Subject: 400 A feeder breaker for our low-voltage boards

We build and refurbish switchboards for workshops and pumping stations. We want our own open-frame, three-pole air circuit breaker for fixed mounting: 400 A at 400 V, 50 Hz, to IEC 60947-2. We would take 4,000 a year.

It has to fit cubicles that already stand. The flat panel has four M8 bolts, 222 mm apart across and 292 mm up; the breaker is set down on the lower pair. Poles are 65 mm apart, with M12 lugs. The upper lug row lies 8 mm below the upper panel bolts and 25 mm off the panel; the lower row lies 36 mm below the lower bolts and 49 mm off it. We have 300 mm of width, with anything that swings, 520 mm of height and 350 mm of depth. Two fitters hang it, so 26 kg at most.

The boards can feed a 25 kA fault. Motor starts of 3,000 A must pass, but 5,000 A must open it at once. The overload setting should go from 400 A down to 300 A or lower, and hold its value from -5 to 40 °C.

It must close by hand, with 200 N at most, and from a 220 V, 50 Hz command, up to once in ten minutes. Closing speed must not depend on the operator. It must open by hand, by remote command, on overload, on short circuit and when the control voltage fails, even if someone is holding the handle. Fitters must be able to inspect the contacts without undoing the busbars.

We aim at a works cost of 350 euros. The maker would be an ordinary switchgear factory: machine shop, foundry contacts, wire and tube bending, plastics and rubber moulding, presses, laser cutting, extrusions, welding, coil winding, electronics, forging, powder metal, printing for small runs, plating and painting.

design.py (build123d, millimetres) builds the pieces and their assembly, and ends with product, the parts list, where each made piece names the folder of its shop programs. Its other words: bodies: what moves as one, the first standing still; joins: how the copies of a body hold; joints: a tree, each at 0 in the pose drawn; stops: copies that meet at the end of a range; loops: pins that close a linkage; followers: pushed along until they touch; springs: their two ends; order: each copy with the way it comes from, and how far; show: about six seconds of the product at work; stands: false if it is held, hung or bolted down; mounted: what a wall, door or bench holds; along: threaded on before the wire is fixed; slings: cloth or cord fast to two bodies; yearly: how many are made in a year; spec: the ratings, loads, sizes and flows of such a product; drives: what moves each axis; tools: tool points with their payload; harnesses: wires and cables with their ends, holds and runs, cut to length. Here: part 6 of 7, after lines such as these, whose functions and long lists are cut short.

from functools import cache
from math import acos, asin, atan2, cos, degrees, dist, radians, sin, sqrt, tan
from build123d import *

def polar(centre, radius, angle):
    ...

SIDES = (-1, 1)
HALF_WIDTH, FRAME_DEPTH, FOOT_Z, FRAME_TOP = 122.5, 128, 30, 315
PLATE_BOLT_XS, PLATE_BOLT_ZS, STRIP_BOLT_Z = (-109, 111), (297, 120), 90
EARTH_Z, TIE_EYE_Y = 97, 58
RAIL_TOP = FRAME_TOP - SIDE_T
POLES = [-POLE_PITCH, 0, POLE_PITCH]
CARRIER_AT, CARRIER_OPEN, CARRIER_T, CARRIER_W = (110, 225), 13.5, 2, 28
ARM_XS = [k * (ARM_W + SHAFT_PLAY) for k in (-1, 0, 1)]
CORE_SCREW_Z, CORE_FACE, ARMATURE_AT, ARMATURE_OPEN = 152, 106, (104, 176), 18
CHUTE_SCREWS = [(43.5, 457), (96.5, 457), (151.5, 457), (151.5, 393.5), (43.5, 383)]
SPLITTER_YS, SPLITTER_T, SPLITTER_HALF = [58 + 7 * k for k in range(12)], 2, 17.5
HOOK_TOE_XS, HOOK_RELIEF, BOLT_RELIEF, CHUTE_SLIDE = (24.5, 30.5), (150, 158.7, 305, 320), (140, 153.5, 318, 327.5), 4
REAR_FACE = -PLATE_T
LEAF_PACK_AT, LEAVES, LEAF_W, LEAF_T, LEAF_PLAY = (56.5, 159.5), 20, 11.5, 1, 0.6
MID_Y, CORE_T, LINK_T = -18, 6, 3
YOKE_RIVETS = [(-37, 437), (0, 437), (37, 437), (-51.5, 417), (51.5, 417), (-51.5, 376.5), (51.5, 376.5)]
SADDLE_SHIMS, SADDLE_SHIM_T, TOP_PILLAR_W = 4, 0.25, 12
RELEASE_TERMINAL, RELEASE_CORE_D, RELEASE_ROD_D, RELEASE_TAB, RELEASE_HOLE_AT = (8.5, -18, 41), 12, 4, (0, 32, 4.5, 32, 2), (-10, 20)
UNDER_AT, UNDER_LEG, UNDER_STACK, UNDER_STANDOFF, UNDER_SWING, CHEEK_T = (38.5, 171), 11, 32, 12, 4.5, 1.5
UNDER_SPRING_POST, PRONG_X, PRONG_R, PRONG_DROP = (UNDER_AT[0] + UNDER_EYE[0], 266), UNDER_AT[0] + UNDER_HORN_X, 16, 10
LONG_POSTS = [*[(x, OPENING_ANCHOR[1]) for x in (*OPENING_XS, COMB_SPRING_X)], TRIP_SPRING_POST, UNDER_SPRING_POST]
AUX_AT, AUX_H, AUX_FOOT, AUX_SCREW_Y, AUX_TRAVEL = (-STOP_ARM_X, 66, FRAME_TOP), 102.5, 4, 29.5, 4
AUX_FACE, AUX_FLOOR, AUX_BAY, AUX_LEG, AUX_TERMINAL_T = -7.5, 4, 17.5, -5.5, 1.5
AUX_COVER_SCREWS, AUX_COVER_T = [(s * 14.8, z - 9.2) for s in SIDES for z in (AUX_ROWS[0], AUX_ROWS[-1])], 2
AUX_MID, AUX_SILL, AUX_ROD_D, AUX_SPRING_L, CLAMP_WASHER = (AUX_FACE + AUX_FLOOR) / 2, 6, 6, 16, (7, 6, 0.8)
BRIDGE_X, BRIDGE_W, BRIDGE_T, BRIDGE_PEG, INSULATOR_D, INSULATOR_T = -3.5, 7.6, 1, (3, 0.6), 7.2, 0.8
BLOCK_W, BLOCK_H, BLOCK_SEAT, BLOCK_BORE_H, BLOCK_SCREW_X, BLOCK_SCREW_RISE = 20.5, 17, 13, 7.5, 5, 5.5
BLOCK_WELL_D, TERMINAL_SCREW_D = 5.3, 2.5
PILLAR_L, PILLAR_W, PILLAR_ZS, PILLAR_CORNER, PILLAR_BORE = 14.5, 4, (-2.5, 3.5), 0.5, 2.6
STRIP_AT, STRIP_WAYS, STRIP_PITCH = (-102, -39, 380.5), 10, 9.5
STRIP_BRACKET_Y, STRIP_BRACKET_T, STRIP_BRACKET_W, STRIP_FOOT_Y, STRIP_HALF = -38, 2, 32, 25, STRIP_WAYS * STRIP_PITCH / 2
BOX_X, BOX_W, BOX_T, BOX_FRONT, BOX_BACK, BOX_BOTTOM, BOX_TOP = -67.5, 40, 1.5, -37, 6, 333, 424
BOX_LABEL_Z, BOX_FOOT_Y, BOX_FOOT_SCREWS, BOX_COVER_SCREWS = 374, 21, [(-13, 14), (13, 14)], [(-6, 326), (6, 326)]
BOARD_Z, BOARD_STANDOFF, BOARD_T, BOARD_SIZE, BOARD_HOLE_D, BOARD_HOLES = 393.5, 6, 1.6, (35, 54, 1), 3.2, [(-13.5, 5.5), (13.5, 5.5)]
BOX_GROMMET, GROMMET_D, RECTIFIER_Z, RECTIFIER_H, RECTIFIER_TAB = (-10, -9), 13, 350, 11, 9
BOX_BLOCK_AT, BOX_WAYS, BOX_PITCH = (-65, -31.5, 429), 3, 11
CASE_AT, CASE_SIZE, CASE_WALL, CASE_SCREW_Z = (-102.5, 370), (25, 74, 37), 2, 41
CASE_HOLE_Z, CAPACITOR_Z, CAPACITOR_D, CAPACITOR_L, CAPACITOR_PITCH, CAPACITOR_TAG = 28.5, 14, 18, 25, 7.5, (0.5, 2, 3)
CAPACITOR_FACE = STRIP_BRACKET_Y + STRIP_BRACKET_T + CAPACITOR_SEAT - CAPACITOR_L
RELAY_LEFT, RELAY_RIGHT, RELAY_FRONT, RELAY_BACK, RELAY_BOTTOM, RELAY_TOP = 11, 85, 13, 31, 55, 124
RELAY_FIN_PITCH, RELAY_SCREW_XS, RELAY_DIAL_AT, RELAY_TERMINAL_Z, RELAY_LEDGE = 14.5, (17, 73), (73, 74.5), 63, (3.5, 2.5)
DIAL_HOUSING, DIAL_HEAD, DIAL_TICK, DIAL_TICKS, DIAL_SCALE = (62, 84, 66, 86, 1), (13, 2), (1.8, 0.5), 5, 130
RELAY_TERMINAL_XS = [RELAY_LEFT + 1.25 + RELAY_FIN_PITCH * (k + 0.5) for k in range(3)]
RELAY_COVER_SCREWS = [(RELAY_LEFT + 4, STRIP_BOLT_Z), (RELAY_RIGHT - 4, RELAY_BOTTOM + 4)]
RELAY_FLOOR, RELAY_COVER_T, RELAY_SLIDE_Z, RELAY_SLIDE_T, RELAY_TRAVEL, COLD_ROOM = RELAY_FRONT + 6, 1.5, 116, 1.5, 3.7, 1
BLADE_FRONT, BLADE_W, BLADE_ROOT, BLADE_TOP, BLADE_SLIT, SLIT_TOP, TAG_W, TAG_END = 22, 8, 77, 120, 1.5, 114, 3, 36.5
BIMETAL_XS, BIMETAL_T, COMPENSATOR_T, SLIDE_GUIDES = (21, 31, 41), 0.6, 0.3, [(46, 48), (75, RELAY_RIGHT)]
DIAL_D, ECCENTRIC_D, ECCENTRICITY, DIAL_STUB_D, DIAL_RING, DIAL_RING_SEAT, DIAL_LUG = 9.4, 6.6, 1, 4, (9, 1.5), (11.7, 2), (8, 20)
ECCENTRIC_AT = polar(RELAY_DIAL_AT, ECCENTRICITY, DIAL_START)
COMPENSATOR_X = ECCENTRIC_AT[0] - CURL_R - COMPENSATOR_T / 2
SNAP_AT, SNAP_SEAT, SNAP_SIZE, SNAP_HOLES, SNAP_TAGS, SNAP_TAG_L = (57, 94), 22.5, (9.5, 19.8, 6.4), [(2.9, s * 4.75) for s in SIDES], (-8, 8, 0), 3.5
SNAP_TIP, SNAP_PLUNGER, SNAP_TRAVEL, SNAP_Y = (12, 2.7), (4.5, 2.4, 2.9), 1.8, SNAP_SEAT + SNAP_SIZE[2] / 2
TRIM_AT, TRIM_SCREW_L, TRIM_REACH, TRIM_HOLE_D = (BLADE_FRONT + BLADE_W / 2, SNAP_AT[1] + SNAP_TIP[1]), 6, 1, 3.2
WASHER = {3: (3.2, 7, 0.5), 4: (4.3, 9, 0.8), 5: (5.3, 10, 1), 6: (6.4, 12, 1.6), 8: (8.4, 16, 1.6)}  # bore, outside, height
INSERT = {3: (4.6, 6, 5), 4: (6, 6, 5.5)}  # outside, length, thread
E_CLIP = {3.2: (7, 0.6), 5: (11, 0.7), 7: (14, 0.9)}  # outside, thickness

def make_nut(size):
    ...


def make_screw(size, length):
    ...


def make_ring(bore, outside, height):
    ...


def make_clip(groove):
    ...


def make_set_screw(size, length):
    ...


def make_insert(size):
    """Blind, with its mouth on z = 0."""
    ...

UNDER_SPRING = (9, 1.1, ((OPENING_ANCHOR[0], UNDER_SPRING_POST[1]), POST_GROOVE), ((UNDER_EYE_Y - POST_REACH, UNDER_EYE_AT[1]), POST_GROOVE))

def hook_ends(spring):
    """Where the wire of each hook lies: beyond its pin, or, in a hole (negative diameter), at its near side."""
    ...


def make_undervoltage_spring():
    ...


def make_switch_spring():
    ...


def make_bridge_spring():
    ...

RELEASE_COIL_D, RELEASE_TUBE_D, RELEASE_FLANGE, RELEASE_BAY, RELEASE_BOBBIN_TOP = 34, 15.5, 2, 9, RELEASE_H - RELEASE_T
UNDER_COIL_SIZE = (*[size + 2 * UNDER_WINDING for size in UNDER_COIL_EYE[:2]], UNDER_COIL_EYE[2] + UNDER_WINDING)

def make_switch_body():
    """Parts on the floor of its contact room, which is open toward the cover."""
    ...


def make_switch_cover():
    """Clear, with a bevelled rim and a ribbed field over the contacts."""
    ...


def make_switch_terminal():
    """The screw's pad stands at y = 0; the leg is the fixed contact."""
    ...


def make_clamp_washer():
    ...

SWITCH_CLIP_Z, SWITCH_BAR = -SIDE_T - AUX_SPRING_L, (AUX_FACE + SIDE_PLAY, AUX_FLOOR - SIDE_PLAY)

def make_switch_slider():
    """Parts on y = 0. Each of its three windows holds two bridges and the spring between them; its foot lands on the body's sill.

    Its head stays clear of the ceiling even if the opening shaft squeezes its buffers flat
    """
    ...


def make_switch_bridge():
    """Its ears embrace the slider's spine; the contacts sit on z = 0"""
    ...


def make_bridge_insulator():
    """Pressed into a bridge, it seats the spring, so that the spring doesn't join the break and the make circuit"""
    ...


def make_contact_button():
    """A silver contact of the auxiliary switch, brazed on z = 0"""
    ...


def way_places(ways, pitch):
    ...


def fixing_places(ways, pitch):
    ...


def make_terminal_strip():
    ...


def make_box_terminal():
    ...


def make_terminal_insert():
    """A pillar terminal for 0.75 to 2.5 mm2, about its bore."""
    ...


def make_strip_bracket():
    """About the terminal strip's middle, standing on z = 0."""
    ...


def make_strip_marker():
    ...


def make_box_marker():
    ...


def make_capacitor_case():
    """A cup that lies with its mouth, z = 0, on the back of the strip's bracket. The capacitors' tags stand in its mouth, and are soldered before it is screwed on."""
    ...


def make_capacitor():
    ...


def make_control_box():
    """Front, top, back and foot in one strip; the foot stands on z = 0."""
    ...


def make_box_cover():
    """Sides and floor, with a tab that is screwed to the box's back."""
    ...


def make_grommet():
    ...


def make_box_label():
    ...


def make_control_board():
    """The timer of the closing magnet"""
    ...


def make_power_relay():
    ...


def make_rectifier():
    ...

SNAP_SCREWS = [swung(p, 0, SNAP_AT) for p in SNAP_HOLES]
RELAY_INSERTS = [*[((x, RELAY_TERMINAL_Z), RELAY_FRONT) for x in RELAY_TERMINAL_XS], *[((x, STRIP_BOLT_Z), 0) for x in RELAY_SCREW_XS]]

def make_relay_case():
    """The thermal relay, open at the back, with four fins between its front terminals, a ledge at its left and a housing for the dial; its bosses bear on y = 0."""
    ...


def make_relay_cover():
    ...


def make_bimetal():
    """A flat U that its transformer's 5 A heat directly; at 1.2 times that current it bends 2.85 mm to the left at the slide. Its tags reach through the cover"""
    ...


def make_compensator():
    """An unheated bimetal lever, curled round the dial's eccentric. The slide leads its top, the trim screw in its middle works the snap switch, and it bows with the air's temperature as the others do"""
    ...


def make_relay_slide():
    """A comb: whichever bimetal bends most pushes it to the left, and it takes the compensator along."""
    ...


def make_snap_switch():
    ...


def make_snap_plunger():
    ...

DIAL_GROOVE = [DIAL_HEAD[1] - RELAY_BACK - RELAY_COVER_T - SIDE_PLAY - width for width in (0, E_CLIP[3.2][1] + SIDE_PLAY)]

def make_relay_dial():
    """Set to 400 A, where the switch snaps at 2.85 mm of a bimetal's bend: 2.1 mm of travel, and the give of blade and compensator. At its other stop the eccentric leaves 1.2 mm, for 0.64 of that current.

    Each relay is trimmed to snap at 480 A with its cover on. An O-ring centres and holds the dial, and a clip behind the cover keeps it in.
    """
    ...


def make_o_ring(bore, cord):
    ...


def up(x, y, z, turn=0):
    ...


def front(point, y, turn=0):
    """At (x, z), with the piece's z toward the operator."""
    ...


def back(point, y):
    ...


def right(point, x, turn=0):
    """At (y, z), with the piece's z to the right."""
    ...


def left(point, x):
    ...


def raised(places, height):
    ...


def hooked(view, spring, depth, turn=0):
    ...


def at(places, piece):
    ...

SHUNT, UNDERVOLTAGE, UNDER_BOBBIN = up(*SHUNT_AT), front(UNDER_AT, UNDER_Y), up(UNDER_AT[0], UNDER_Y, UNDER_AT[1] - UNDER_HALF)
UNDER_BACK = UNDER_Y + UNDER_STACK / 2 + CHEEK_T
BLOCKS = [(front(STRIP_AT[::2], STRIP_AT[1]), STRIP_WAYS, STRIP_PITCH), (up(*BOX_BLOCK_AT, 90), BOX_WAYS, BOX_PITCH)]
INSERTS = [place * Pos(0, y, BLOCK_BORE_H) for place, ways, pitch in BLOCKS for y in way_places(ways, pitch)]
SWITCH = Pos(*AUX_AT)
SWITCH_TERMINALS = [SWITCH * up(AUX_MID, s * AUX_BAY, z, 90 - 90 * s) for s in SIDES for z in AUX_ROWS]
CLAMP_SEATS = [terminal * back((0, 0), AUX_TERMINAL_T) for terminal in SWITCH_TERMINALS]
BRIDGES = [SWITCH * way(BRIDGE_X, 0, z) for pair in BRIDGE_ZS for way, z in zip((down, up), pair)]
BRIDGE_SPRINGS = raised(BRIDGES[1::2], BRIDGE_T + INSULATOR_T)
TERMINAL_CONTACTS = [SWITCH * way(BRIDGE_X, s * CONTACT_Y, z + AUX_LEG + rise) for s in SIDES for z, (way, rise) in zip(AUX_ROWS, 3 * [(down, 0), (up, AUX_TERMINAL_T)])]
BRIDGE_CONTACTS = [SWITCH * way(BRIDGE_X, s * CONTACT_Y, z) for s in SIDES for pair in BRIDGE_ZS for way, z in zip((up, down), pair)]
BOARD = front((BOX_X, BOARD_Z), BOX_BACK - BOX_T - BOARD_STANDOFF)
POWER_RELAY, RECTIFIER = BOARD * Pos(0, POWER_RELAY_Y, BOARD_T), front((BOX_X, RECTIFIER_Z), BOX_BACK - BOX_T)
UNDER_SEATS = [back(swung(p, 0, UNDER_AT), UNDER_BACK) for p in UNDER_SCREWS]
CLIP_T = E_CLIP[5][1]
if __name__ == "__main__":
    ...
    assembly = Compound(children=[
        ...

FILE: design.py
        hooked(right, UNDER_SPRING, UNDER_SPRING_POST[0], 90) * make_undervoltage_spring(),  # Undervoltage spring-1
        *at(raised(UNDER_SEATS, -UNDER_BACK), make_ring(*WASHER[5][:2], UNDER_STANDOFF)),  # Undervoltage spacer
        *at(UNDER_SEATS, make_screw(5, 50)),  # Undervoltage screw

        SWITCH * make_switch_body(),  # Switch body-1
        SWITCH * up(0, 0, 0, 180) * right((0, 0), -AUX_FACE) * make_switch_cover(),  # Switch cover-1
        *[SWITCH * left(p, AUX_FACE - AUX_COVER_T) * make_screw(2.2, 6.5) for p in AUX_COVER_SCREWS],  # Switch cover screw
        *at(SWITCH_TERMINALS, make_switch_terminal()),  # Switch terminal
        *at(CLAMP_SEATS, make_clamp_washer()),  # Clamp washer
        *at(raised(CLAMP_SEATS, CLAMP_WASHER[2]), make_screw(3, 5)),  # Switch terminal screw
        SWITCH * make_switch_slider(),  # Switch slider-1
        *at(BRIDGES, make_switch_bridge()),  # Switch bridge
        *at(raised(BRIDGES, BRIDGE_T), make_bridge_insulator()),  # Bridge insulator
        *at(BRIDGE_SPRINGS, make_bridge_spring()),  # Bridge spring
        *at(TERMINAL_CONTACTS + BRIDGE_CONTACTS, make_contact_button()),  # Contact button
        SWITCH * Pos(0, 0, SWITCH_CLIP_Z) * make_switch_spring(),  # Switch spring-1
        SWITCH * up(0, 0, SWITCH_CLIP_Z - CLIP_T, 90) * make_clip(5),  # Switch clip-1
        *[SWITCH * Pos(0, s * AUX_SCREW_Y, AUX_FOOT) * make_screw(4, 6) for s in SIDES],  # Switch foot screw

        Pos(STRIP_AT[0], 0, FRAME_TOP) * make_strip_bracket(),  # Strip bracket-1
        front(STRIP_AT[::2], STRIP_BRACKET_Y) * make_strip_marker(),  # Strip marker-1
        BLOCKS[0][0] * make_terminal_strip(),  # Terminal strip-1
        BLOCKS[1][0] * make_box_terminal(),  # Box terminal-1
        *at(INSERTS, make_terminal_insert()),  # Terminal insert
        *[i * Pos(s * BLOCK_SCREW_X, 0, BLOCK_SCREW_RISE) * make_screw(TERMINAL_SCREW_D, 5) for i in INSERTS for s in SIDES],  # Terminal screw
        *[BLOCKS[0][0] * Pos(0, y, BLOCK_SEAT) * make_screw(2.5, 16) for y in fixing_places(STRIP_WAYS, STRIP_PITCH)],  # Strip screw
        *[BLOCKS[1][0] * Pos(0, y, BLOCK_SEAT) * make_screw(2.5, 20) for y in fixing_places(BOX_WAYS, BOX_PITCH)],  # Block screw
        back(CASE_AT, STRIP_BRACKET_Y + STRIP_BRACKET_T) * make_capacitor_case(),  # Capacitor case-1
        *[back((CASE_AT[0], CASE_AT[1] + s * CAPACITOR_Z), CAPACITOR_FACE) * make_capacitor() for s in SIDES],  # Capacitor
        *[back((CASE_AT[0], CASE_AT[1] + s * CASE_SCREW_Z), STRIP_BRACKET_Y + STRIP_BRACKET_T + CASE_WALL) * make_screw(3, 4) for s in SIDES],  # Case screw
        Pos(BOX_X, 0, RAIL_TOP) * make_control_box(),  # Control box-1
        Pos(BOX_X, 0, BOX_BOTTOM) * make_box_cover(),  # Box cover-1
        Pos(BOX_X + BOX_GROMMET[0], BOX_GROMMET[1], BOX_TOP) * make_grommet(),  # Grommet-1
        front((BOX_X, BOX_LABEL_Z), BOX_FRONT) * make_box_label(),  # Box label-1
        Pos(*BOX_BLOCK_AT[:2], BOX_TOP) * make_box_marker(),  # Box marker-1
        *[back((BOX_X + x, z), BOX_BACK) * make_screw(3, 5) for x, z in BOX_COVER_SCREWS],  # Box cover screw
        *[Pos(BOX_X + x, y, RAIL_TOP + BOX_T) * make_screw(4, 6) for x, y in BOX_FOOT_SCREWS],  # Box foot screw
        BOARD * make_control_board(),  # Control board-1
        POWER_RELAY * make_power_relay(),  # Power relay-1

        *[BOARD * Pos(*p, -BOARD_STANDOFF) * make_ring(BOARD_HOLE_D, 6, BOARD_STANDOFF) for p in BOARD_HOLES],  # Board spacer
        *[back((BOX_X + x, BOARD_Z + z), BOX_BACK) * make_screw(3, 12) for x, z in BOARD_HOLES],  # Board screw
        *[BOARD * Pos(*p, BOARD_T) * make_nut(3) for p in BOARD_HOLES],  # Board nut
        RECTIFIER * make_rectifier(),  # Rectifier-1
        back((BOX_X, RECTIFIER_Z), BOX_BACK) * make_screw(4, 16),  # Rectifier screw-1
        RECTIFIER * Pos(0, 0, RECTIFIER_H) * make_nut(4),  # Rectifier nut-1

        make_relay_case(),  # Relay case-1
        *[front(p, y) * make_insert(4) for p, y in RELAY_INSERTS],  # Relay insert
        front((0, 0), RELAY_BACK + RELAY_COVER_T) * make_relay_cover(),  # Relay cover-1
        *[right((0, 0), x - BIMETAL_T / 2) * make_bimetal() for x in BIMETAL_XS],  # Bimetal
        front(ECCENTRIC_AT, BLADE_FRONT + BLADE_W) * make_compensator(),  # Compensator-1
        right(TRIM_AT, COMPENSATOR_X + COMPENSATOR_T / 2, 90) * make_nut(3),  # Trim nut-1
        right(TRIM_AT, COMPENSATOR_X - COMPENSATOR_T / 2 - TRIM_REACH + TRIM_SCREW_L) * make_set_screw(3, TRIM_SCREW_L),  # Trim screw-1
        front(SNAP_AT, SNAP_Y) * make_snap_switch(),  # Snap switch-1
        front(SNAP_AT, SNAP_Y) * make_snap_plunger(),  # Snap switch plunger-1
        *[back(p, SNAP_SEAT + SNAP_SIZE[2]) * make_screw(2.2, 13) for p in SNAP_SCREWS],  # Snap switch screw
        front(RELAY_DIAL_AT, DIAL_HEAD[1] + DIAL_RING_SEAT[1] - DIAL_RING[1] / 2) * make_o_ring(*DIAL_RING),  # Dial ring-1
        Pos(0, 0, RELAY_SLIDE_Z) * make_relay_slide(),  # Relay slide-1
        front(RELAY_DIAL_AT, DIAL_HEAD[1]) * make_relay_dial(),  # Relay dial-1
        front(RELAY_DIAL_AT, DIAL_HEAD[1] - DIAL_GROOVE[0] + E_CLIP[3.2][1], 180) * make_clip(3.2),  # Dial clip-1
        *[back(p, RELAY_BACK + RELAY_COVER_T) * make_screw(2.9, 9.5) for p in RELAY_COVER_SCREWS],  # Relay cover screw
        *[front((x, RELAY_TERMINAL_Z), RELAY_FRONT) * make_screw(4, 5) for x in RELAY_TERMINAL_XS],  # Relay terminal screw
        *[front((x, STRIP_BOLT_Z), REAR_FACE) * make_screw(4, 8) for x in RELAY_SCREW_XS],  # Relay screw
    ])


# ================================================================ product
GREY, YELLOW_ZINC, ZINC, BLACK = "#5f6872 paint", "#c2aa55 zinc steel", "zinc steel", "blackened steel"
RED, TEAL, WHITE = "#d4213d plastic", "#2490a8 plastic", "#f2f0ea plastic"
MADE = {  # material and finish: pieces
    ("steel DC01", GREY): "Left side plate, Right side plate, Cleat, Magnet channel, Release frame, Release cap",
    ("steel DC01", YELLOW_ZINC): "Strip bracket, Guard disc, Trip arm, Button slide, Release core, Control box, Box cover, Clamp washer",
    ("steel DC01", ZINC): "Flag, Splitter",
    ("steel DC01", "silver"): "Arc runner",
    ("stainless steel 304", "stainless steel"): "Carrier, Pivot bracket, Armature bracket, Armature pin, Undervoltage cheek",
    ("mild steel S235", YELLOW_ZINC): "Main shaft, Pole crank, Drive arm, Stop arm, Bell crank, Top pillar, Toggle link, Push link, Guard sleeve, Lever sleeve, Base sleeve, Upright",
    ("structural steel S355", YELLOW_ZINC): "Handle shaft, Handle cam, Cradle crank, Pull bar, Trip finger",
    ("structural steel S355", GREY): "Rear plate, Front plate, Magnet saddle",
    ("alloy steel 42CrMo4", BLACK): "Cam stop, Pawl post, Closing catch, Thrust block, Latch hook",
    ("alloy steel 42CrMo4", YELLOW_ZINC): "Cradle shaft, Lever plate",
    ("mild steel S235", ZINC): "Magnet plunger",
    ("sintered steel", YELLOW_ZINC): "Pole piece",
    ("free-cutting steel 11SMnPb30", YELLOW_ZINC): "Low pillar, Spring anchor, Tie pin, Guide post, Trip bar, Handle insert, Shunt plunger, Shunt pole, Latch stop, Stay pin",
    ("cold-heading steel C10C", YELLOW_ZINC): "Short post",
    ("free-cutting steel 11SMnPb30", GREY): "Long post",
    ("mild steel S235", GREY): "Top rail, Cross strip, Buffer pin",
    ("steel C45", BLACK): "Short pin, Long pin, Carrier pin, Pivot pin, Catch pin, Lift pin, Handle pawl",
    ("steel C45", YELLOW_ZINC): "Slider shoe, Half shaft, Lever post",
    ("steel C45", "#b3161b paint"): "Stroke pin",
    ("cast steel", BLACK): "Armature, Slider",
    ("brass C360", "brass"): "Small bush, Shaft bush, Handle bush, Crank sleeve, Terminal insert",
    ("brass C260", "brass"): "Switch terminal, Switch bridge, Residual shim, Saddle shim, Lever hub, Shading ring",
    ("bimetal strip steel", "stainless steel"): "Bimetal, Compensator",
    ("copper ETP", "silver"): "Upper bar, Lower bar, Fixed contact, Contact arm",
    ("silver contact AgNi", "silver"): "Contact tip, Contact button",
    ("silver contact AgSnO2", "silver"): "Fixed tip",  # unlike the moving tip, so that the pair doesn't weld
    ("copper winding", "#15181a paint"): "Magnet coil, Shunt coil, Undervoltage coil",
    ("copper winding", "copper"): "Transformer coil",
    ("electrical steel M400-50A", GREY): "Yoke",
    ("electrical steel M400-50A", "#15181a paint"): "Transformer core",
    ("electrical steel M400-50A", BLACK): "Undervoltage core, Undervoltage armature",
    ("spring steel", ZINC): "Closing spring, Opening spring, Handle spring, Catch spring, Pawl spring, Comb spring, Trip spring, Contact spring, Armature spring, Button spring, "
                            "Shunt spring, Undervoltage spring, Switch spring, Bridge spring",
    ("spring steel", BLACK): "Return spring",
    ("spring steel", YELLOW_ZINC): "Buffer leaf",
    ("rubber NBR", "black rubber"): "Plunger pad",
    ("SMC", "#6a737d plastic"): "Base",
    ("BMC", RED): "Left chute half, Right chute half, Pole link",
    ("BMC", WHITE): "Trip comb",
    ("bakelite", "#5c3030 plastic"): "Bar support",
    ("bakelite", "#1b1d1f plastic"): "Release bobbin, Relay case",
    ("melamine", "#d9512a plastic"): "Handle",
    ("melamine", "#ee2c1c plastic"): "Button",
    ("melamine", WHITE): "Switch body, Switch slider, Relay dial",
    ("G10 laminate", "#e4d044 plastic"): "Barrier",
    ("GPO-3 laminate", RED): "Baffle",
    ("phenolic laminate", "#1b1d1f plastic"): "Relay cover, Relay slide",
    ("PA6-GF30 V0", WHITE): "Trip lever, Transformer sleeve, Bridge insulator",
    ("PA6-GF30 V0", "#c9a877 plastic"): "Magnet bobbin, Undervoltage bobbin",
    ("PA6 V0", TEAL): "Terminal strip, Box terminal, Capacitor case",
    ("FR4", "green plastic"): "Control board",
    ("PC V0", "clear"): "Switch cover, Strip marker, Box marker",
    ("polyester film", "#1b1f24 plastic"): "Rating label",
    ("polyester film", "#4a4f5c plastic"): "Box label",
    ("polyester film", "#ecd916 plastic"): "Warning label",
    ("polyester film", "#cfd5de plastic"): "Type label",
}
FURTHER = {"Stroke pin": {"set": True}, "Lever hub": {"set": True}, "Bimetal": {"flexible": True}}
BOUGHT = {
    "ISO4017 M5x12": "Saddle bolt", "ISO4017 M5x16": "Latch stop bolt", "ISO4017 M6x16": "Frame bolt", "ISO4017 M6x35": "Contact bolt", "ISO4017 M6x45": "Base bolt",
    "ISO4017 M8x16": "Earth bolt, Thrust bolt", "ISO4017 M8x25": "Braid bolt", "ISO4017 M8x40": "Yoke bolt",
    "ISO4032 M3": "Board nut, Trim nut", "ISO4032 M4": "Chute nut, Rectifier nut", "ISO4032 M5": "Bracket nut", "ISO4032 M6": "Bar nut, Frame nut, Pillar nut, Stop nut", "ISO4032 M8": "Nut M8, Post nut, Lift pin nut, Braid nut",
    "ISO7089 M3": "Coil terminal washer", "ISO7089 M5": "Bracket washer, Chute washer", "ISO7089 M6": "Bar washer", "ISO7089 M8": "Thrust washer",
    "ISO7045 M2.5x16": "Strip screw", "ISO7045 M2.5x20": "Block screw", "ISO7045 M3x4": "Flag screw, Case screw", "ISO7045 M3x5": "Release cap screw, Box cover screw, Coil terminal screw, Switch terminal screw",
    "ISO7045 M2.5x5": "Terminal screw", "ISO7045 M3x12": "Shoe screw, Board screw",
    "ISO7045 M4x5": "Relay terminal screw", "ISO7045 M4x6": "Release screw, Box foot screw, Switch foot screw, Blanking screw", "ISO7045 M4x10": "Support screw", "ISO4762 M4x10": "Core screw",
    "ISO7045 M4x8": "Relay screw", "ISO7045 M4x16": "Handle screw, Rectifier screw", "ISO7045 M4x40": "Chute screw", "ISO7045 M5x16": "Bracket screw", "ISO7045 M5x25": "Chute foot screw",
    "ISO7045 M5x30": "Lower bar screw", "ISO7045 M5x50": "Undervoltage screw", "ISO7045 M6x18": "Bar screw",
    "TAPPING 2.2x13": "Snap switch screw", "TAPPING 2.2x6.5": "Switch cover screw", "TAPPING 2.9x9.5": "Relay cover screw",
    "ISO4026 M3x6": "Trim screw", "ISO4026 M4x16": "Gap screw", "ISO4026 M12x12": "Setting screw", "ISO2338 3x12": "Cam pin", "ORING 9x1.5": "Dial ring",
    "DIN6799 5": "Carrier clip, Pivot clip, Short pin clip, Long pin clip, Guide clip, Trip arm clip, Switch clip", "DIN6799 3.2": "Armature clip, Pawl clip, Plunger clip, Dial clip",
    "DIN6799 7": "Trip lever clip",
}
BOUGHT_FINISH = {"ISO2338": "steel", "DIN6799": BLACK, "ORING": "black rubber"}


UNITS = {
    **{name: {"bought": "spring washer DIN 127 for M6", "material": "spring steel", "finish": YELLOW_ZINC} for name in ("Frame spring washer", "Base spring washer", "Pillar spring washer", "Stop spring washer")},
    **{name: {"bought": "spring washer DIN 127 for M5", "material": "spring steel", "finish": YELLOW_ZINC} for name in ("Bracket spring washer", "Chute spring washer", "Saddle spring washer")},
    **{name: {"bought": "spring washer DIN 127 for M8", "material": "spring steel", "finish": YELLOW_ZINC} for name in ("Spring washer M8", "Thrust spring washer", "Post spring washer")},
    **{name: {"bought": f"conical spring washer DIN 6796 for M{size}", "material": "spring steel", "finish": YELLOW_ZINC} for name, size in (("Bar spring washer", 6), ("Braid washer", 8))},
    **{name: {"bought": f"serrated contact washer for M{size}", "material": "spring steel", "finish": YELLOW_ZINC}  # they bite into the plates, and bond them to earth
       for name, size in (("Saddle washer", 5), ("Latch stop washer", 5), ("Frame washer", 6), ("Pillar washer", 6), ("Washer M8", 8))},
    "Release washer": {"bought": "toothed lock washer DIN 6798 for M4", "material": "spring steel", "finish": YELLOW_ZINC},
    "Braid": {"bought": "flat copper braids 3 x 40 mm2 with press-welded ends, joined in one lug", "material": "copper braid", "finish": "copper", "grams": 75},
    "Buffer": {"bought": "polyurethane buffer sleeve 10 x 16 x 12, 90 Shore A", "material": "TPU", "finish": "black rubber", "grams": 2},
    "Grommet": {"bought": "rubber grommet 10 for a 13 hole", "material": "rubber NBR", "finish": "black rubber", "grams": 0.6},
    "Capacitor": {"bought": "electrolytic capacitor 47 uF 400 V, 18 x 25, with solder tags", "material": "aluminium", "finish": "black plastic", "grams": 9},
    "Power relay": {"bought": "board relay T91, coil 12 V 0.9 W, one make contact 40 A 240 V on 6.3 tabs", "material": "PBT-GF30", "finish": "black plastic", "grams": 33},
    "Rectifier": {"bought": "bridge rectifier KBPC2510, 25 A 1000 V, with 6.3 tabs", "material": "aluminium", "finish": "aluminium", "grams": 18},
    "Undervoltage spacer": {"bought": "steel spacer 5.3 x 10 x 12", "material": "mild steel S235", "finish": YELLOW_ZINC, "grams": 5},
    **{name: {"bought": "sub-miniature snap switch, changeover, 3 A 250 V, 0.5 N, with solder tags", "material": "PBT-GF30", "finish": "black plastic", "grams": grams}
       for name, grams in (("Snap switch", 1.6), ("Snap switch plunger", 0.05))},
    "Yoke rivet": {"bought": "flat head semi-tubular rivet GB 875 4 x 26", "material": "mild steel S235", "finish": GREY, "grams": 3, "set": True},
    "Plunger pin": {"bought": "slotted spring pin ISO 8752 6 x 22", "material": "spring steel", "finish": BLACK, "grams": 3},
    **{name: {"bought": f"knurled blind insert M{size} for moulding in", "material": "brass C360", "finish": "brass", "grams": grams,
              "threads": [{"male": False, "d": size, "pitch": pitch, "from": [0, 0, 0], "to": [0, 0, -INSERT[size][2]]}]}
       for name, size, pitch, grams in (("Bobbin insert", 3, 0.5, 0.5), ("Relay insert", 4, 0.7, 0.8))},
    "Board spacer": {"bought": "nylon spacer 3.2 x 6 x 6", "material": "PA6", "finish": WHITE, "grams": 0.2},
}


def copies(name, *numbers):
    return [f"{name}-{n}" for n in numbers]


def every(name, last, first=1):
    return copies(name, *range(first, last + 1))


def of_pole(name, pole, count):
    return every(name, pole * count, (pole - 1) * count + 1)


def joined(how, host, *guests):
    return [[guest, host, how] for guest in guests]


def in_front(point, y=MID_Y):
    return [point[0], y, point[1]]


def in_side(point, x=0):
    return [x, *point]


def hinge(name, on, place, axis, travel=None, **more):
    return {"name": name, "type": "hinge", "on": on, "moves": name, "at": place, "axis": axis, **({"range": travel} if travel else {}), **more}


def slide(name, place, axis, travel, on="frame", **more):
    return {"name": name, "type": "slide", "on": on, "moves": name, "at": place, "axis": axis, "range": [0, travel], **more}


def stretched(copy, spring, view, depth, first, second):
    start, end = hook_ends(spring)
    return {"copy": copy, "from": [first, view(start, depth)], "to": [second, view(end, depth)]}


def seated(copy, place, length, first, second):
    return {"copy": copy, "from": [first, list(place.position)], "to": [second, list((place * Pos(0, 0, length)).position)]}


def put(way, travel, *names):
    return {"put": list(names), "from": way, "travel": travel}


def led(path, *names):
    return {"put": list(names), "path": path}


def one_by_one(way, travel, *names):
    return [put(way, travel, name) for name in names]


def group(name, first, *steps):
    return {"group": name, "steps": [{"put": [first]}, *steps]}


LEFT, RIGHT, FRONT, BACK, BELOW, ABOVE = [-1, 0, 0], [1, 0, 0], [0, -1, 0], [0, 1, 0], [0, 0, -1], [0, 0, 1]
NUMBERED_POLES = list(enumerate(POLES, 1))
THREE, SIX = range(1, 4), range(1, 7)
POLE_OF_ARM = dict(enumerate([k for k in THREE for _ in ARM_XS], 1))
MIDDLE_ARMS = list(POLE_OF_ARM)[1::3]
BUTTONS_OF = {  # the silver contacts that each piece carries
    **{f"Switch terminal-{k}": copies("Contact button", k) for k in range(1, 13)}, **{f"Switch bridge-{k}": copies("Contact button", k + 12, k + 18) for k in SIX},
}
THREAD_LOCKED = {  # the screws that move, or that each operation shakes
    "Slider-1": every("Shoe screw", 2) + every("Flag screw", 2), "Lift pin-1": ["Lift pin nut-1"], "Handle shaft-1": ["Handle screw-1"],
    "Rear plate-1": [*every("Release screw", 2), *every("Undervoltage screw", 2), "Latch stop bolt-1"], "Cross strip-1": ["Blanking screw-1"],
    "Left side plate-1": every("Switch foot screw", 2), "Top rail-1": every("Box foot screw", 2),
    **{f"Pivot bracket-{k}": of_pole("Bracket screw", k, 2) for k in THREE}, **{f"Lower bar-{k}": [f"Bar screw-{k}", *of_pole("Lower bar screw", k, 2)] for k in THREE},
    "Release frame-1": every("Release cap screw", 2), **{f"Relay insert-{k + 3}": [f"Relay screw-{k}"] for k in (1, 2)},
    **{f"{host}-{k}": [f"{screw}-{k}"] for host, screw, count in (("Release core", "Core screw", 3), ("Upright", "Support screw", 2),
                                                                ("Chute nut", "Chute screw", 3 * len(CHUTE_SCREWS)), ("Board nut", "Board screw", 2), ("Rectifier nut", "Rectifier screw", 1))
       for k in range(1, count + 1)},
}


def tipped(way, *names):
    return [group(f"tipped {name}", name, put(way, 3, *BUTTONS_OF[name])) for name in names]


def pole_steps(k):
    along_arm, across_arm = in_side(polar((0, 0), 1, 90 + CARRIER_OPEN)), in_side(polar((0, 0), 1, CARRIER_OPEN))
    arms = [n for n, pole in POLE_OF_ARM.items() if pole == k]
    return [
        group(f"fixed contact {k}", f"Fixed contact-{k}", put(FRONT, 10, f"Fixed tip-{k}"), put(BACK, 10, f"Arc runner-{k}")),
        put(ABOVE, 40, f"Upper bar-{k}"), put(ABOVE, 40, f"@fixed contact {k}"),
        put(ABOVE, 15, *of_pole("Bar spring washer", k, 2)), led([[0, 0, 37], [0, 20, 0], [0, 0, 120]], *of_pole("Contact bolt", k, 2)),
        put(BELOW, 12, *of_pole("Bar washer", k, 2)), put(BELOW, 12, *of_pole("Bar nut", k, 2)),
        group(f"transformer {k}", f"Transformer core-{k}", {"put": [f"Transformer coil-{k}"], "in_place": "wound"}, put(BELOW, 30, f"Transformer sleeve-{k}")),
        group(f"armature {k}", f"Armature-{k}", put(BACK, 5, f"Residual shim-{k}")),
        group(f"lower bar {k}", f"Lower bar-{k}", put(ABOVE, 120, f"@transformer {k}"), put(BACK, 40, f"Release core-{k}"), put(FRONT, 30, f"Core screw-{k}"),
              put(FRONT, 30, f"Armature bracket-{k}"), put(FRONT, 50, *of_pole("Lower bar screw", k, 2)),
              put(FRONT, 30, f"@armature {k}"), put(LEFT, 50, f"Armature pin-{k}"), put(ABOVE, 10, f"Armature clip-{k}"),
              put(in_side(polar((0, 0), -1, -ARMATURE_OPEN)), 50, f"Gap screw-{k}"), *one_by_one(FRONT, 40, f"Armature spring-{k}", f"Setting screw-{k}")),
        put(FRONT, 60, f"@lower bar {k}"),
        *[group(f"arm {n}", f"Contact arm-{n}", put(across_arm, 10, f"Contact tip-{n}")) for n in arms],
        group(f"arms {k}", f"Braid-{k}", *one_by_one(along_arm, 10, *[f"@arm {n}" for n in arms])),
        group(f"bracket {k}", f"Pivot bracket-{k}", put(FRONT, 30, *of_pole("Bracket screw", k, 2))),
        group(f"moving contact {k}", f"Carrier-{k}", put(across_arm, 50, *of_pole("Contact spring", k, 3)), put(across_arm, 40, f"@arms {k}"),
              put(FRONT, 30, f"Pole link-{k}"), put(RIGHT, 35, *of_pole("Carrier pin", k, 3)), put(FRONT, 8, *of_pole("Carrier clip", k, 3)),
              put(BACK, 40, f"@bracket {k}"), put(RIGHT, 40, f"Pivot pin-{k}"), put(FRONT, 10, f"Pivot clip-{k}")),
        led([[0, -14, 0], [0, -66, 35]], f"@moving contact {k}"), *[put(BACK, 40, *of_pole(name, k, 2), *of_pole(name, k + 3, 2)) for name in ("Bracket washer", "Bracket spring washer", "Bracket nut")],
        *one_by_one(BACK, 65, f"Braid washer-{k}", f"Braid bolt-{k}"), *one_by_one(FRONT, 12, f"Braid washer-{k + 3}", f"Braid nut-{k}"),
    ]


def chute_steps(k):
    return [
        group(f"chute {k}", f"Right chute half-{k}", put(LEFT, 40, *of_pole("Splitter", k, len(SPLITTER_YS)), *of_pole("Baffle", k, 2)), put(LEFT, 30, f"Left chute half-{k}"),
              put(LEFT, 45, *of_pole("Chute screw", k, len(CHUTE_SCREWS))), put(RIGHT, 10, *of_pole("Chute nut", k, len(CHUTE_SCREWS)))),
        led([[0, CHUTE_SLIDE, 0], [0, 0, 160]], f"@chute {k}"), *one_by_one(ABOVE, 170, f"Chute washer-{k}", f"Chute spring washer-{k}", f"Chute foot screw-{k}"),
    ]


def frame_bolts(way, *numbers):
    return [put(way, 15, *copies(name, *numbers)) for name in ("Frame washer", "Frame spring washer", "Frame bolt")]


ORDER = [
    {"put": ["Base-1"]},
    *[step for k in THREE for step in pole_steps(k)],
    put(ABOVE, 240, *every("Barrier", 4)),
    group("main shaft", "Main shaft-1", *one_by_one(LEFT, 140, "Pole crank-3", "Drive arm-1", "Pole crank-2", "Pole crank-1", "Bell crank-1", "Stop arm-1"),
          *one_by_one(RIGHT, 140, *every("Pole crank", 6, 4), "Bell crank-2")),
    put(FRONT, 60, "@main shaft"), led([[22, 0, 0], [0, -70, 0]], *every("Long pin", 2)), put(RIGHT, 22, "Long pin-3"), put(FRONT, 12, *every("Long pin clip", 3)),
    group("trip bar", "Trip comb-1", put(ABOVE, 30, "Trip finger-1"), put(RIGHT, 200, "Trip bar-1")),  # stands for moulding the comb round the other two
    group("left side", "Left side plate-1", put(LEFT, 12, "Shaft bush-1", "Small bush-1"), put(RIGHT, 25, *every("Frame nut", 5)), *one_by_one(RIGHT, 25, "Buffer pin-1", "Buffer-1")),
    group("right side", "Right side plate-1", put(LEFT, 12, "Shaft bush-2", "Small bush-2"), put(RIGHT, 25, *every("Frame nut", 11, 6)), *one_by_one(LEFT, 25, "Buffer pin-2", "Buffer-2")),
    put(LEFT, 40, "@left side"), led([[8, 0, 0], [0, -34, 0], [16, 0, 0], [0, -66, 0]], "@trip bar"), led([[20, 0, 0], [0, -50, 0]], "Top rail-1"), put(RIGHT, 40, "@right side"), *frame_bolts(ABOVE, 9),
    put(BACK, 35, *every("Base sleeve", 4)), put(BACK, 30, *every("Upright", 2)), put(BACK, 20, *every("Cleat", 2)),
    put(BACK, 60, *every("Base spring washer", 4)), put(BACK, 100, *every("Base bolt", 4)),
    put(FRONT, 20, "Bar support-1"), put(FRONT, 20, *every("Support screw", 2), *every("Bar screw", 3)),
    *one_by_one(FRONT, 18, "Washer M8-3", "Spring washer M8-3", "Earth bolt-1"), put(BACK, 12, "Nut M8-3"),

    group("pull bar", "Pull bar-1", put(BACK, 18, "Lift pin-1"), put(FRONT, 12, "Lift pin nut-1")),
    group("lever and bar", "Lever plate-2", *one_by_one(FRONT, 15, "@pull bar", "Stroke pin-1")),
    group("lever", "Lever plate-1", put(FRONT, 10, "Lever hub-1"), put(FRONT, 25, "@lever and bar")),
    group("linkage", "Slider-1", put(BACK, 20, "Toggle link-1"), put(FRONT, 20, "Toggle link-2"), put(FRONT, 20, "Short pin-1"), put(LEFT, 12, "Short pin clip-1"),
          put(BELOW, 20, "Push link-1"), put(BACK, 10, "Toggle link-3"), put(FRONT, 10, "Toggle link-4"), put(FRONT, 25, "Long pin-4"), put(LEFT, 12, "Long pin clip-4"),
          put(ABOVE, 30, "@lever"), put(FRONT, 20, "Short pin-2", "Short pin-3"), put(LEFT, 12, "Short pin clip-2", "Short pin clip-3")),
    group("cradle", "Cradle shaft-1", *one_by_one(FRONT, 35, "Cradle crank-1", "Crank sleeve-1")),
    group("toggle", "@linkage", put(BELOW, 20, "@cradle"), put(FRONT, 25, "Long pin-5"), put(LEFT, 12, "Long pin clip-5")),
    group("cam shaft", "Handle shaft-1", put(BACK, 30, *every("Handle cam", 2)), put(BELOW, 30, "Closing catch-1"), put(BACK, 20, "Catch pin-1", "Cam pin-1"), put(LEFT, 30, "Catch spring-1")),
    group("trip arm", "Trip arm-1", put(BACK, 10, "Short post-2")),
    group("half shaft", "Half shaft-1", put(FRONT, 25, "Trip lever-1"), put(LEFT, 14, "Trip lever clip-1")),
    group("button", "Button slide-1", put(FRONT, 25, "Button-1"), put(BACK, 25, "Button spring-1")),
    group("front plate", "Front plate-1", put(FRONT, 20, *every("Small bush", 8, 6), "Handle bush-1", "Rating label-1", "Warning label-1", "Type label-1")),
    group("pawl", "Handle pawl-1", put(BACK, 10, "Short post-4")),
    group("pawl post", "Pawl post-1", put(FRONT, 10, "@pawl"), put(BELOW, 12, "Pawl clip-1")),
    group("shunt coil", "Release bobbin-1", put(FRONT, 12, *every("Bobbin insert", 2)), {"put": ["Shunt coil-1"], "in_place": "wound"},
          put(FRONT, 10, *every("Coil terminal washer", 2)), put(FRONT, 12, *every("Coil terminal screw", 2)), put(BELOW, 12, "Shunt pole-1")),
    group("shunt release", "Release frame-1", put(FRONT, 45, "@shunt coil"), put(ABOVE, 15, "Release cap-1"), put(ABOVE, 15, *every("Release cap screw", 2)),
          *one_by_one(ABOVE, 80, "Shunt spring-1", "Shunt plunger-1"), put(LEFT, 25, "Plunger clip-1")),
    group("undervoltage coil", "Undervoltage bobbin-1", {"put": ["Undervoltage coil-1"], "in_place": "wound"}),
    group("undervoltage armature", "Undervoltage armature-1", put(FRONT, 25, "Short post-5")),
    group("undervoltage release", "Undervoltage core-1", *one_by_one(ABOVE, 40, "@undervoltage coil", "Shading ring-1", "@undervoltage armature"),
          put(FRONT, 15, "Undervoltage cheek-1"), put(BACK, 15, "Undervoltage cheek-2"), put(BACK, 40, *copies("Armature pin", 4, 5)), put(ABOVE, 10, *copies("Armature clip", 4, 5))),
    group("mechanism", "Rear plate-1", put(BACK, 10, "Small bush-3", "Small bush-4", *every("Long post", len(LONG_POSTS))),
          put(FRONT, 15, "Small bush-5", *copies("Short post", 1, 3), "Cam stop-1", *every("Top pillar", 2), *every("Low pillar", 2), "Spring anchor-1", "Tie pin-1", "Stay pin-1", "Lever post-1", "Guide post-1"),
          put(FRONT, 15, "@pawl post"), put(BACK, 12, *every("Pillar washer", 4)), put(BACK, 12, *every("Pillar spring washer", 4), *every("Stop spring washer", 5), "Post spring washer-1"),
          put(BACK, 12, *every("Pillar nut", 4), *every("Stop nut", 5), "Post nut-1"), put(LEFT, 20, "Pawl spring-1"),
          put(FRONT, 15, "Thrust block-1"), *[put(BACK, 20, *every(name, 2)) for name in ("Thrust washer", "Thrust spring washer", "Thrust bolt")],
          *one_by_one(FRONT, 60, "Handle spring-1", "@cam shaft", "@toggle"), put(BACK, 10, "Slider shoe-1"), put(BACK, 15, *every("Shoe screw", 2)), put(LEFT, 12, "Guide clip-1"),
          *one_by_one(FRONT, 60, "Return spring-1", "@half shaft", "Latch hook-1", "@button", "Flag-1"), put(ABOVE, 8, *every("Flag screw", 2)),
          put(BACK, 15, "@trip arm"), put(LEFT, 12, "Trip arm clip-1"), *one_by_one(BACK, 20, "Latch stop-1", "Latch stop washer-1", "Latch stop bolt-1", "Trip spring-1"),
          put(BACK, 15, *every("Undervoltage spacer", 2)), put(BACK, 30, "@undervoltage release"), put(BACK, 55, *every("Undervoltage screw", 2)), put(RIGHT, 15, "Undervoltage spring-1")),
    put(FRONT, 80, "@mechanism"), *one_by_one(FRONT, 10, "Cross strip-1", "Blanking screw-1"), *frame_bolts(FRONT, *range(1, 8)),
    put(RIGHT, 14, "Opening spring-1"), put(LEFT, 14, "Opening spring-2"), led([[10, 0, 0], [0, 0, -180]], "Comb spring-1"),
    put(FRONT, 60, "@shunt release"), *[put(FRONT, 45, *every(name, 2)) for name in ("Release washer", "Release screw")],
    group("leaf pack", "Buffer leaf-1", *one_by_one(ABOVE, 5, *every("Buffer leaf", LEAVES, 2))),
    *one_by_one(FRONT, 60, "@leaf pack", "Lever sleeve-1", "Guard disc-1", "Guard sleeve-1", "@front plate"),
    *[put(FRONT, 12, *every(name, 8, 5)) for name in ("Pillar washer", "Pillar spring washer", "Pillar nut")],
    group("compensator", "Compensator-1", *one_by_one(RIGHT, 10, "Trim nut-1", "Trim screw-1")),
    group("thermal relay", "Relay case-1", put(FRONT, 20, *every("Relay insert", 5)), put(FRONT, 20, *every("Relay terminal screw", 3)),
          put(BACK, 20, "Snap switch-1", "Snap switch plunger-1"), put(BACK, 20, *every("Snap switch screw", 2)), *one_by_one(FRONT, 40, "Dial ring-1", "Relay dial-1"),
          *one_by_one(BACK, 20, "Relay slide-1", *every("Bimetal", 3), "@compensator"), put(BACK, 10, "Relay cover-1"), put(BACK, 12, *every("Relay cover screw", 2)), put(RIGHT, 10, "Dial clip-1")),
    put(BELOW, 80, "@thermal relay"), put(FRONT, 15, *every("Relay screw", 2)),
    *tipped(BELOW, *every("Switch terminal", 12)[::2], *every("Switch bridge", 6)[1::2]), *tipped(ABOVE, *every("Switch terminal", 12)[1::2], *every("Switch bridge", 6)[::2]),
    *[group(f"bridge {k}", f"@tipped Switch bridge-{k}", put(BELOW if k % 2 else ABOVE, 5, f"Bridge insulator-{k}")) for k in SIX],
    *[group(f"bridges {k}", f"@bridge {2 * k}", *one_by_one(ABOVE, 5, f"Bridge spring-{k}", f"@bridge {2 * k - 1}")) for k in THREE],
    group("switch slider", "Switch slider-1", *one_by_one(LEFT, 15, *[f"@bridges {k}" for k in THREE])),
    group("auxiliary switch", "Switch body-1", *one_by_one(LEFT, 20, *every("@tipped Switch terminal", 12), "@switch slider"),
          put(FRONT, 12, *every("Clamp washer", 6)), put(BACK, 12, *every("Clamp washer", 12, 7)),
          put(FRONT, 12, *every("Switch terminal screw", 6)), put(BACK, 12, *every("Switch terminal screw", 12, 7)), put(LEFT, 10, "Switch cover-1"), put(LEFT, 10, *every("Switch cover screw", 4))),
    group("terminal strip", "Terminal strip-1", put(LEFT, 22, *every("Terminal insert", STRIP_WAYS)), put(FRONT, 12, *every("Terminal screw", 2 * STRIP_WAYS))),
    group("strip bracket", "Strip bracket-1", *one_by_one(FRONT, 10, "Strip marker-1", "@terminal strip"), put(FRONT, 25, *every("Strip screw", 2))),
    put(ABOVE, 20, "@strip bracket"), *frame_bolts(ABOVE, 8),
    group("box terminal", "Box terminal-1", put(FRONT, 22, *every("Terminal insert", STRIP_WAYS + BOX_WAYS, STRIP_WAYS + 1)),
          put(ABOVE, 12, *every("Terminal screw", 2 * (STRIP_WAYS + BOX_WAYS), 2 * STRIP_WAYS + 1))),
    group("magnet bracket", "Magnet saddle-1", put(ABOVE, 10, "Magnet channel-1")),
    *[put(ABOVE, 15, *copies("Saddle shim", 2 * k + 1, 2 * k + 2)) for k in range(SADDLE_SHIMS)],
    put(ABOVE, 55, "@magnet bracket"), *[put(ABOVE, 15, *every(name, 4)) for name in ("Saddle washer", "Saddle spring washer", "Saddle bolt")],
    *one_by_one(ABOVE, 45, "Plunger pad-1", "Magnet plunger-1"), put(BACK, 28, "Plunger pin-1"),
    put(RIGHT, 70, "Closing spring-1"),  # hooked on through the open side, once both plates carry its posts
    group("closing coil", "Magnet bobbin-1", {"put": ["Magnet coil-1"], "in_place": "wound"}, put(ABOVE, 20, "Pole piece-1")),
    group("magnet", "Yoke-1", put(FRONT, 30, *every("Yoke rivet", len(YOKE_RIVETS))), put(FRONT, 50, "@closing coil")),
    put(ABOVE, 50, "@magnet"), *[put(FRONT, 45, *every(name, 2)) for name in ("Washer M8", "Spring washer M8", "Yoke bolt")], put(BACK, 12, *every("Nut M8", 2)),
    group("timer", "Control board-1", put(FRONT, 10, "Power relay-1")),
    group("control box", "Control box-1", *one_by_one(LEFT, 45, "@timer", "Board spacer-1", "Board nut-1", "Rectifier-1", "Rectifier nut-1"),
          *one_by_one(RIGHT, 15, "Board spacer-2", "Board nut-2"), put(BACK, 20, *every("Board screw", 2), "Rectifier screw-1"),
          *one_by_one(ABOVE, 10, "Box marker-1", "@box terminal"), put(ABOVE, 25, *every("Block screw", 2), "Grommet-1"),
          put(BELOW, 115, "Box cover-1"), put(BACK, 20, *every("Box cover screw", 2)), put(FRONT, 5, "Box label-1")),
    put(ABOVE, 140, "@control box"), put(ABOVE, 10, *every("Box foot screw", 2)),
    group("capacitors", "Capacitor case-1", put(FRONT, 40, *every("Capacitor", 2))),
    put(LEFT, 45, "@capacitors"), put(BACK, 8, *every("Case screw", 2)),  # the timer's two leads are first drawn through the open cup and soldered
    put(ABOVE, 50, "@auxiliary switch"), put(ABOVE, 12, *every("Switch foot screw", 2)), put(BELOW, 8, "Switch spring-1"), put(FRONT, 12, "Switch clip-1"),
    group("handle", "Handle insert-1", put(FRONT, 40, "Handle-1")),
    put(FRONT, 40, "@handle"), put(ABOVE, 22, "Handle screw-1"),
    *[step for k in THREE for step in chute_steps(k)],
]

# Main circuit, 400 V 400 A from the switchboard: upper bar, fixed contact, tips, contact arm, braid, lower bar.
# Control circuits, 220 V 50 Hz, fused at 10 A gG in the switchboard, come to the left side of the terminal strip; its ways count from below:
#   1, 2   spare
#   3, 4   shunt coil, 2.8 A for 40 ms, through a make contact of the auxiliary switch
#   5, 6   undervoltage coil, 0.15 A
#   7, 8   make contact of the thermal relay, which the user lays across his opening button
#   9, 10  a break contact of the auxiliary switch, for a lamp
# The user's closing button feeds the control box's first terminal, and neutral comes to its third. The timer hangs on these two directly, so a button that is held can't close twice.
# A break contact joins the first terminal to the second, from which the power relay gives the closing coil 45 A for 0.1 s.
WIRE = "0.75 mm2"
LOOM_X, LOOM_Y, LOOM_SIDE, LOOM_Z = STRIP_AT[0] + 23, STRIP_AT[1] - BLOCK_BORE_H, 1.5 - HALF_WIDTH, FRAME_TOP + 7
WAY_ZS = [STRIP_AT[2] + z for z in way_places(STRIP_WAYS, STRIP_PITCH)]
BOX_WAY_XS, BOX_WAY_Z = [BOX_BLOCK_AT[0] - x for x in way_places(BOX_WAYS, BOX_PITCH)], BOX_BLOCK_AT[2] + BLOCK_BORE_H
WIRED_ROWS, WIRED_WAYS = (3, 4, 5), range(3, STRIP_WAYS + 1)


def wire_end(on, by, place, out, **more):
    return {"on": on, "by": by, "at": list(place), "out": out, **more}


def breakout(place, along):
    return {"at": list(place), "along": along}


def dressed(*via, **more):
    return {"via": list(via), "dressed": True, **more}


def coil_terminal(side, rise=0):
    return list((SHUNT * Pos(side * RELEASE_TERMINAL[0], RELEASE_TERMINAL[1] - WASHER[3][2], RELEASE_TERMINAL[2] + rise)).position)


def bow(centre, radius, depths, start, stop):
    """Points of a slack loop, seen from the front, that runs from one depth to another."""
    return [in_front(polar(centre, radius, a), depths[0] + (depths[1] - depths[0]) * (a - start) / (stop - start)) for a in range(start, stop + 1, 20)]


def switch_end(number):
    return wire_end(f"Switch terminal-{number}", "screw", (SWITCH_TERMINALS[number - 1] * Pos(4 if number <= 6 else -4, AUX_TERMINAL_T, -1)).position, FRONT if number <= 6 else BACK)


def pigtail(side, radius=6, pitch=3.5, turns=2.5):
    """A lead is coiled over each terminal of the shunt release."""
    x, y, z = coil_terminal(side)
    return [[*polar((x - radius, y + radius), radius, 225 - 45 * k), z + 21 + pitch * k / 8] for k in range(int(8 * turns) + 1, -1, -1)]


CONTROL_LOOM = {
    "name": "Control loom",
    "ends": {
        **{f"way{k}": wire_end(f"Terminal insert-{k}", "screw", (STRIP_AT[0] + PILLAR_L / 2, LOOM_Y, WAY_ZS[k - 1]), RIGHT) for k in WIRED_WAYS},
        **{f"box{k}": wire_end(f"Terminal insert-{STRIP_WAYS + k}", "screw", (BOX_WAY_XS[k - 1], BOX_BLOCK_AT[1] - PILLAR_L / 2, BOX_WAY_Z), FRONT) for k in (1, 2)},
        **{f"aux{n}": switch_end(n) for row in WIRED_ROWS for n in (row, row + 6)},
        **{f"shunt{k}": wire_end(f"Coil terminal screw-{k}", "ring M3", coil_terminal(side), ABOVE) for k, side in enumerate(SIDES, 1)},
        "under": wire_end("Undervoltage coil-1", "solder", (UNDER_BOBBIN * Pos(6, UNDER_COIL_SIZE[1] / 2, 10)).position, BACK, row=RIGHT, pitch=4),
        **{f"relay{k}": wire_end(f"Relay terminal screw-{k}", "fork M4", (RELAY_TERMINAL_XS[k - 1], RELAY_FRONT, RELAY_TERMINAL_Z), ABOVE) for k in (2, 3)},
    },
    "holds": {
        "top": breakout((LOOM_X + 4, LOOM_Y - 4, BOX_WAY_Z - 5), [-1, 0, -0.5]),
        **{f"y{k}": breakout((LOOM_X, LOOM_Y, z - 11), BELOW) for k, z in enumerate(WAY_ZS, 1)},
        "foot": breakout((-88, -26, LOOM_Z - 2), [-1, 1, 0.4]),
        "eye": {"tie": "Switch body-1", "at": [LOOM_SIDE, TIE_EYE_Y, LOOM_Z], "along": BACK},
        "front": breakout((-115, 34, 342), RIGHT),
        "corner": breakout((LOOM_SIDE, 104, 334), ABOVE),
        "upper": {"by": "tape", "on": "Rear plate-1", "at": [-81, 3, 290], "along": BELOW},
        "middle": {"by": "tape", "on": "Rear plate-1", "at": [-76, 3, 185], "along": BELOW},
        "low": {"by": "tape", "on": "Rear plate-1", "at": [-30, 3, 108], "along": RIGHT},
    },

    "runs": [
        dressed("box1", 28, "top"), dressed("box2", 18, "top"), dressed("top", 21, f"y{STRIP_WAYS}"),
        *[dressed(f"way{k}", 22, f"y{k}") for k in WIRED_WAYS],
        *[dressed(f"y{k + 1}", STRIP_PITCH, f"y{k}", **({"cover": "white ties"} if k in (1, 7) else {})) for k in range(1, STRIP_WAYS)],
        dressed("y1", 138, *pigtail(-1), "shunt1"), dressed("y1", 128, *pigtail(1), "shunt2"),
        dressed("y1", 30, [LOOM_X, -43.5, 320], [LOOM_X - 2, -36, 317], "foot"),
        dressed("foot", 100, [-105, -18, LOOM_Z], [-119, 0, LOOM_Z], [LOOM_SIDE, 25, LOOM_Z], "eye"),
        dressed("eye", 64, [LOOM_SIDE, 72, 333], [LOOM_SIDE, 60, 345], [LOOM_SIDE - 2, 42, 342], "front"),
        dressed("front", 54, [-103, 35, 348], [-101, 36, 362], [-110, 37, 377], "aux3"),
        dressed("front", 36, [-106, 35, 348], [-108, 36, 362], "aux4"),
        dressed("eye", 65, [LOOM_SIDE - 4, 68, 331], [LOOM_SIDE - 5, 56, 339], [LOOM_SIDE - 5, 37, 348], [-113, 38, 349], "aux5"),
        dressed("eye", 50, [LOOM_SIDE, 92, 324], "corner", cover="white ties"),
        dressed("corner", 53, "aux9"), dressed("corner", 39, "aux10"), dressed("corner", 26, "aux11"),
        dressed("foot", 136, [-93, -10, LOOM_Z], [-93, 30, 321], [-92, 46, 317], [-91, 46, 303], [-83, 14, 302], "upper"),
        dressed("upper", 106, [-79, 3, 245], "middle"), dressed("middle", 110, [-70, 3, 118], "low"),
        dressed("low", 90, [15, 6, 107], [RELAY_TERMINAL_XS[1] - 2, 8, 101], "relay2"), dressed("low", 104, [25, 6, 108], [RELAY_TERMINAL_XS[2] - 2, 8, 101], "relay3"),
        dressed("low", 134, [-8, 14, 112], [-2, 45, 120], [30, 53, 124], [44.5, 68, 134], "under"),
    ],
    "wires": [[net, start, finish, f"{WIRE} black", amps] for net, start, finish, amps in (
        ("OPEN_L", "way3.1", "shunt1.1", 0.1), ("OPEN", "shunt2.1", "aux4.1", 0.1), ("OPEN_N", "aux10.1", "way4.1", 0.1),
        ("UNDER_L", "way5.1", "under.1", 0.15), ("UNDER_N", "way6.1", "under.2", 0.15), ("OVERLOAD_COMMON", "way7.1", "relay2.1", 0.1), ("OVERLOAD_MAKE", "way8.1", "relay3.1", 0.1),
        ("LAMP_1", "way9.1", "aux5.1", 1), ("LAMP_2", "way10.1", "aux11.1", 1), ("BUTTON", "box1.1", "aux9.1", 1.1), ("CLOSE", "aux3.1", "box2.1", 1.1))],
}
SHUNT_TAILS = {  # the sleeved ends of the winding, soldered to the washers of its terminals
    "name": "Shunt tails",
    "after": "Coil terminal screw-2",
    "ends": {"coil": wire_end("Shunt coil-1", "lead", (SHUNT * Pos(0, -RELEASE_COIL_D / 2, 29.5)).position, FRONT, row=RIGHT, pitch=2),
             **{f"tail{k}": wire_end(f"Coil terminal washer-{k}", "solder", coil_terminal(side, -3.5), FRONT) for k, side in enumerate(SIDES, 1)}},
    "runs": [dressed("coil", 18, list((SHUNT * Pos(side * 5, -24, 33)).position), f"tail{k}") for k, side in enumerate(SIDES, 1)],
    "wires": [[f"SHUNT_{k}", f"coil.{k}", f"tail{k}.1", "AWG28 black", 0.1] for k in (1, 2)],
}
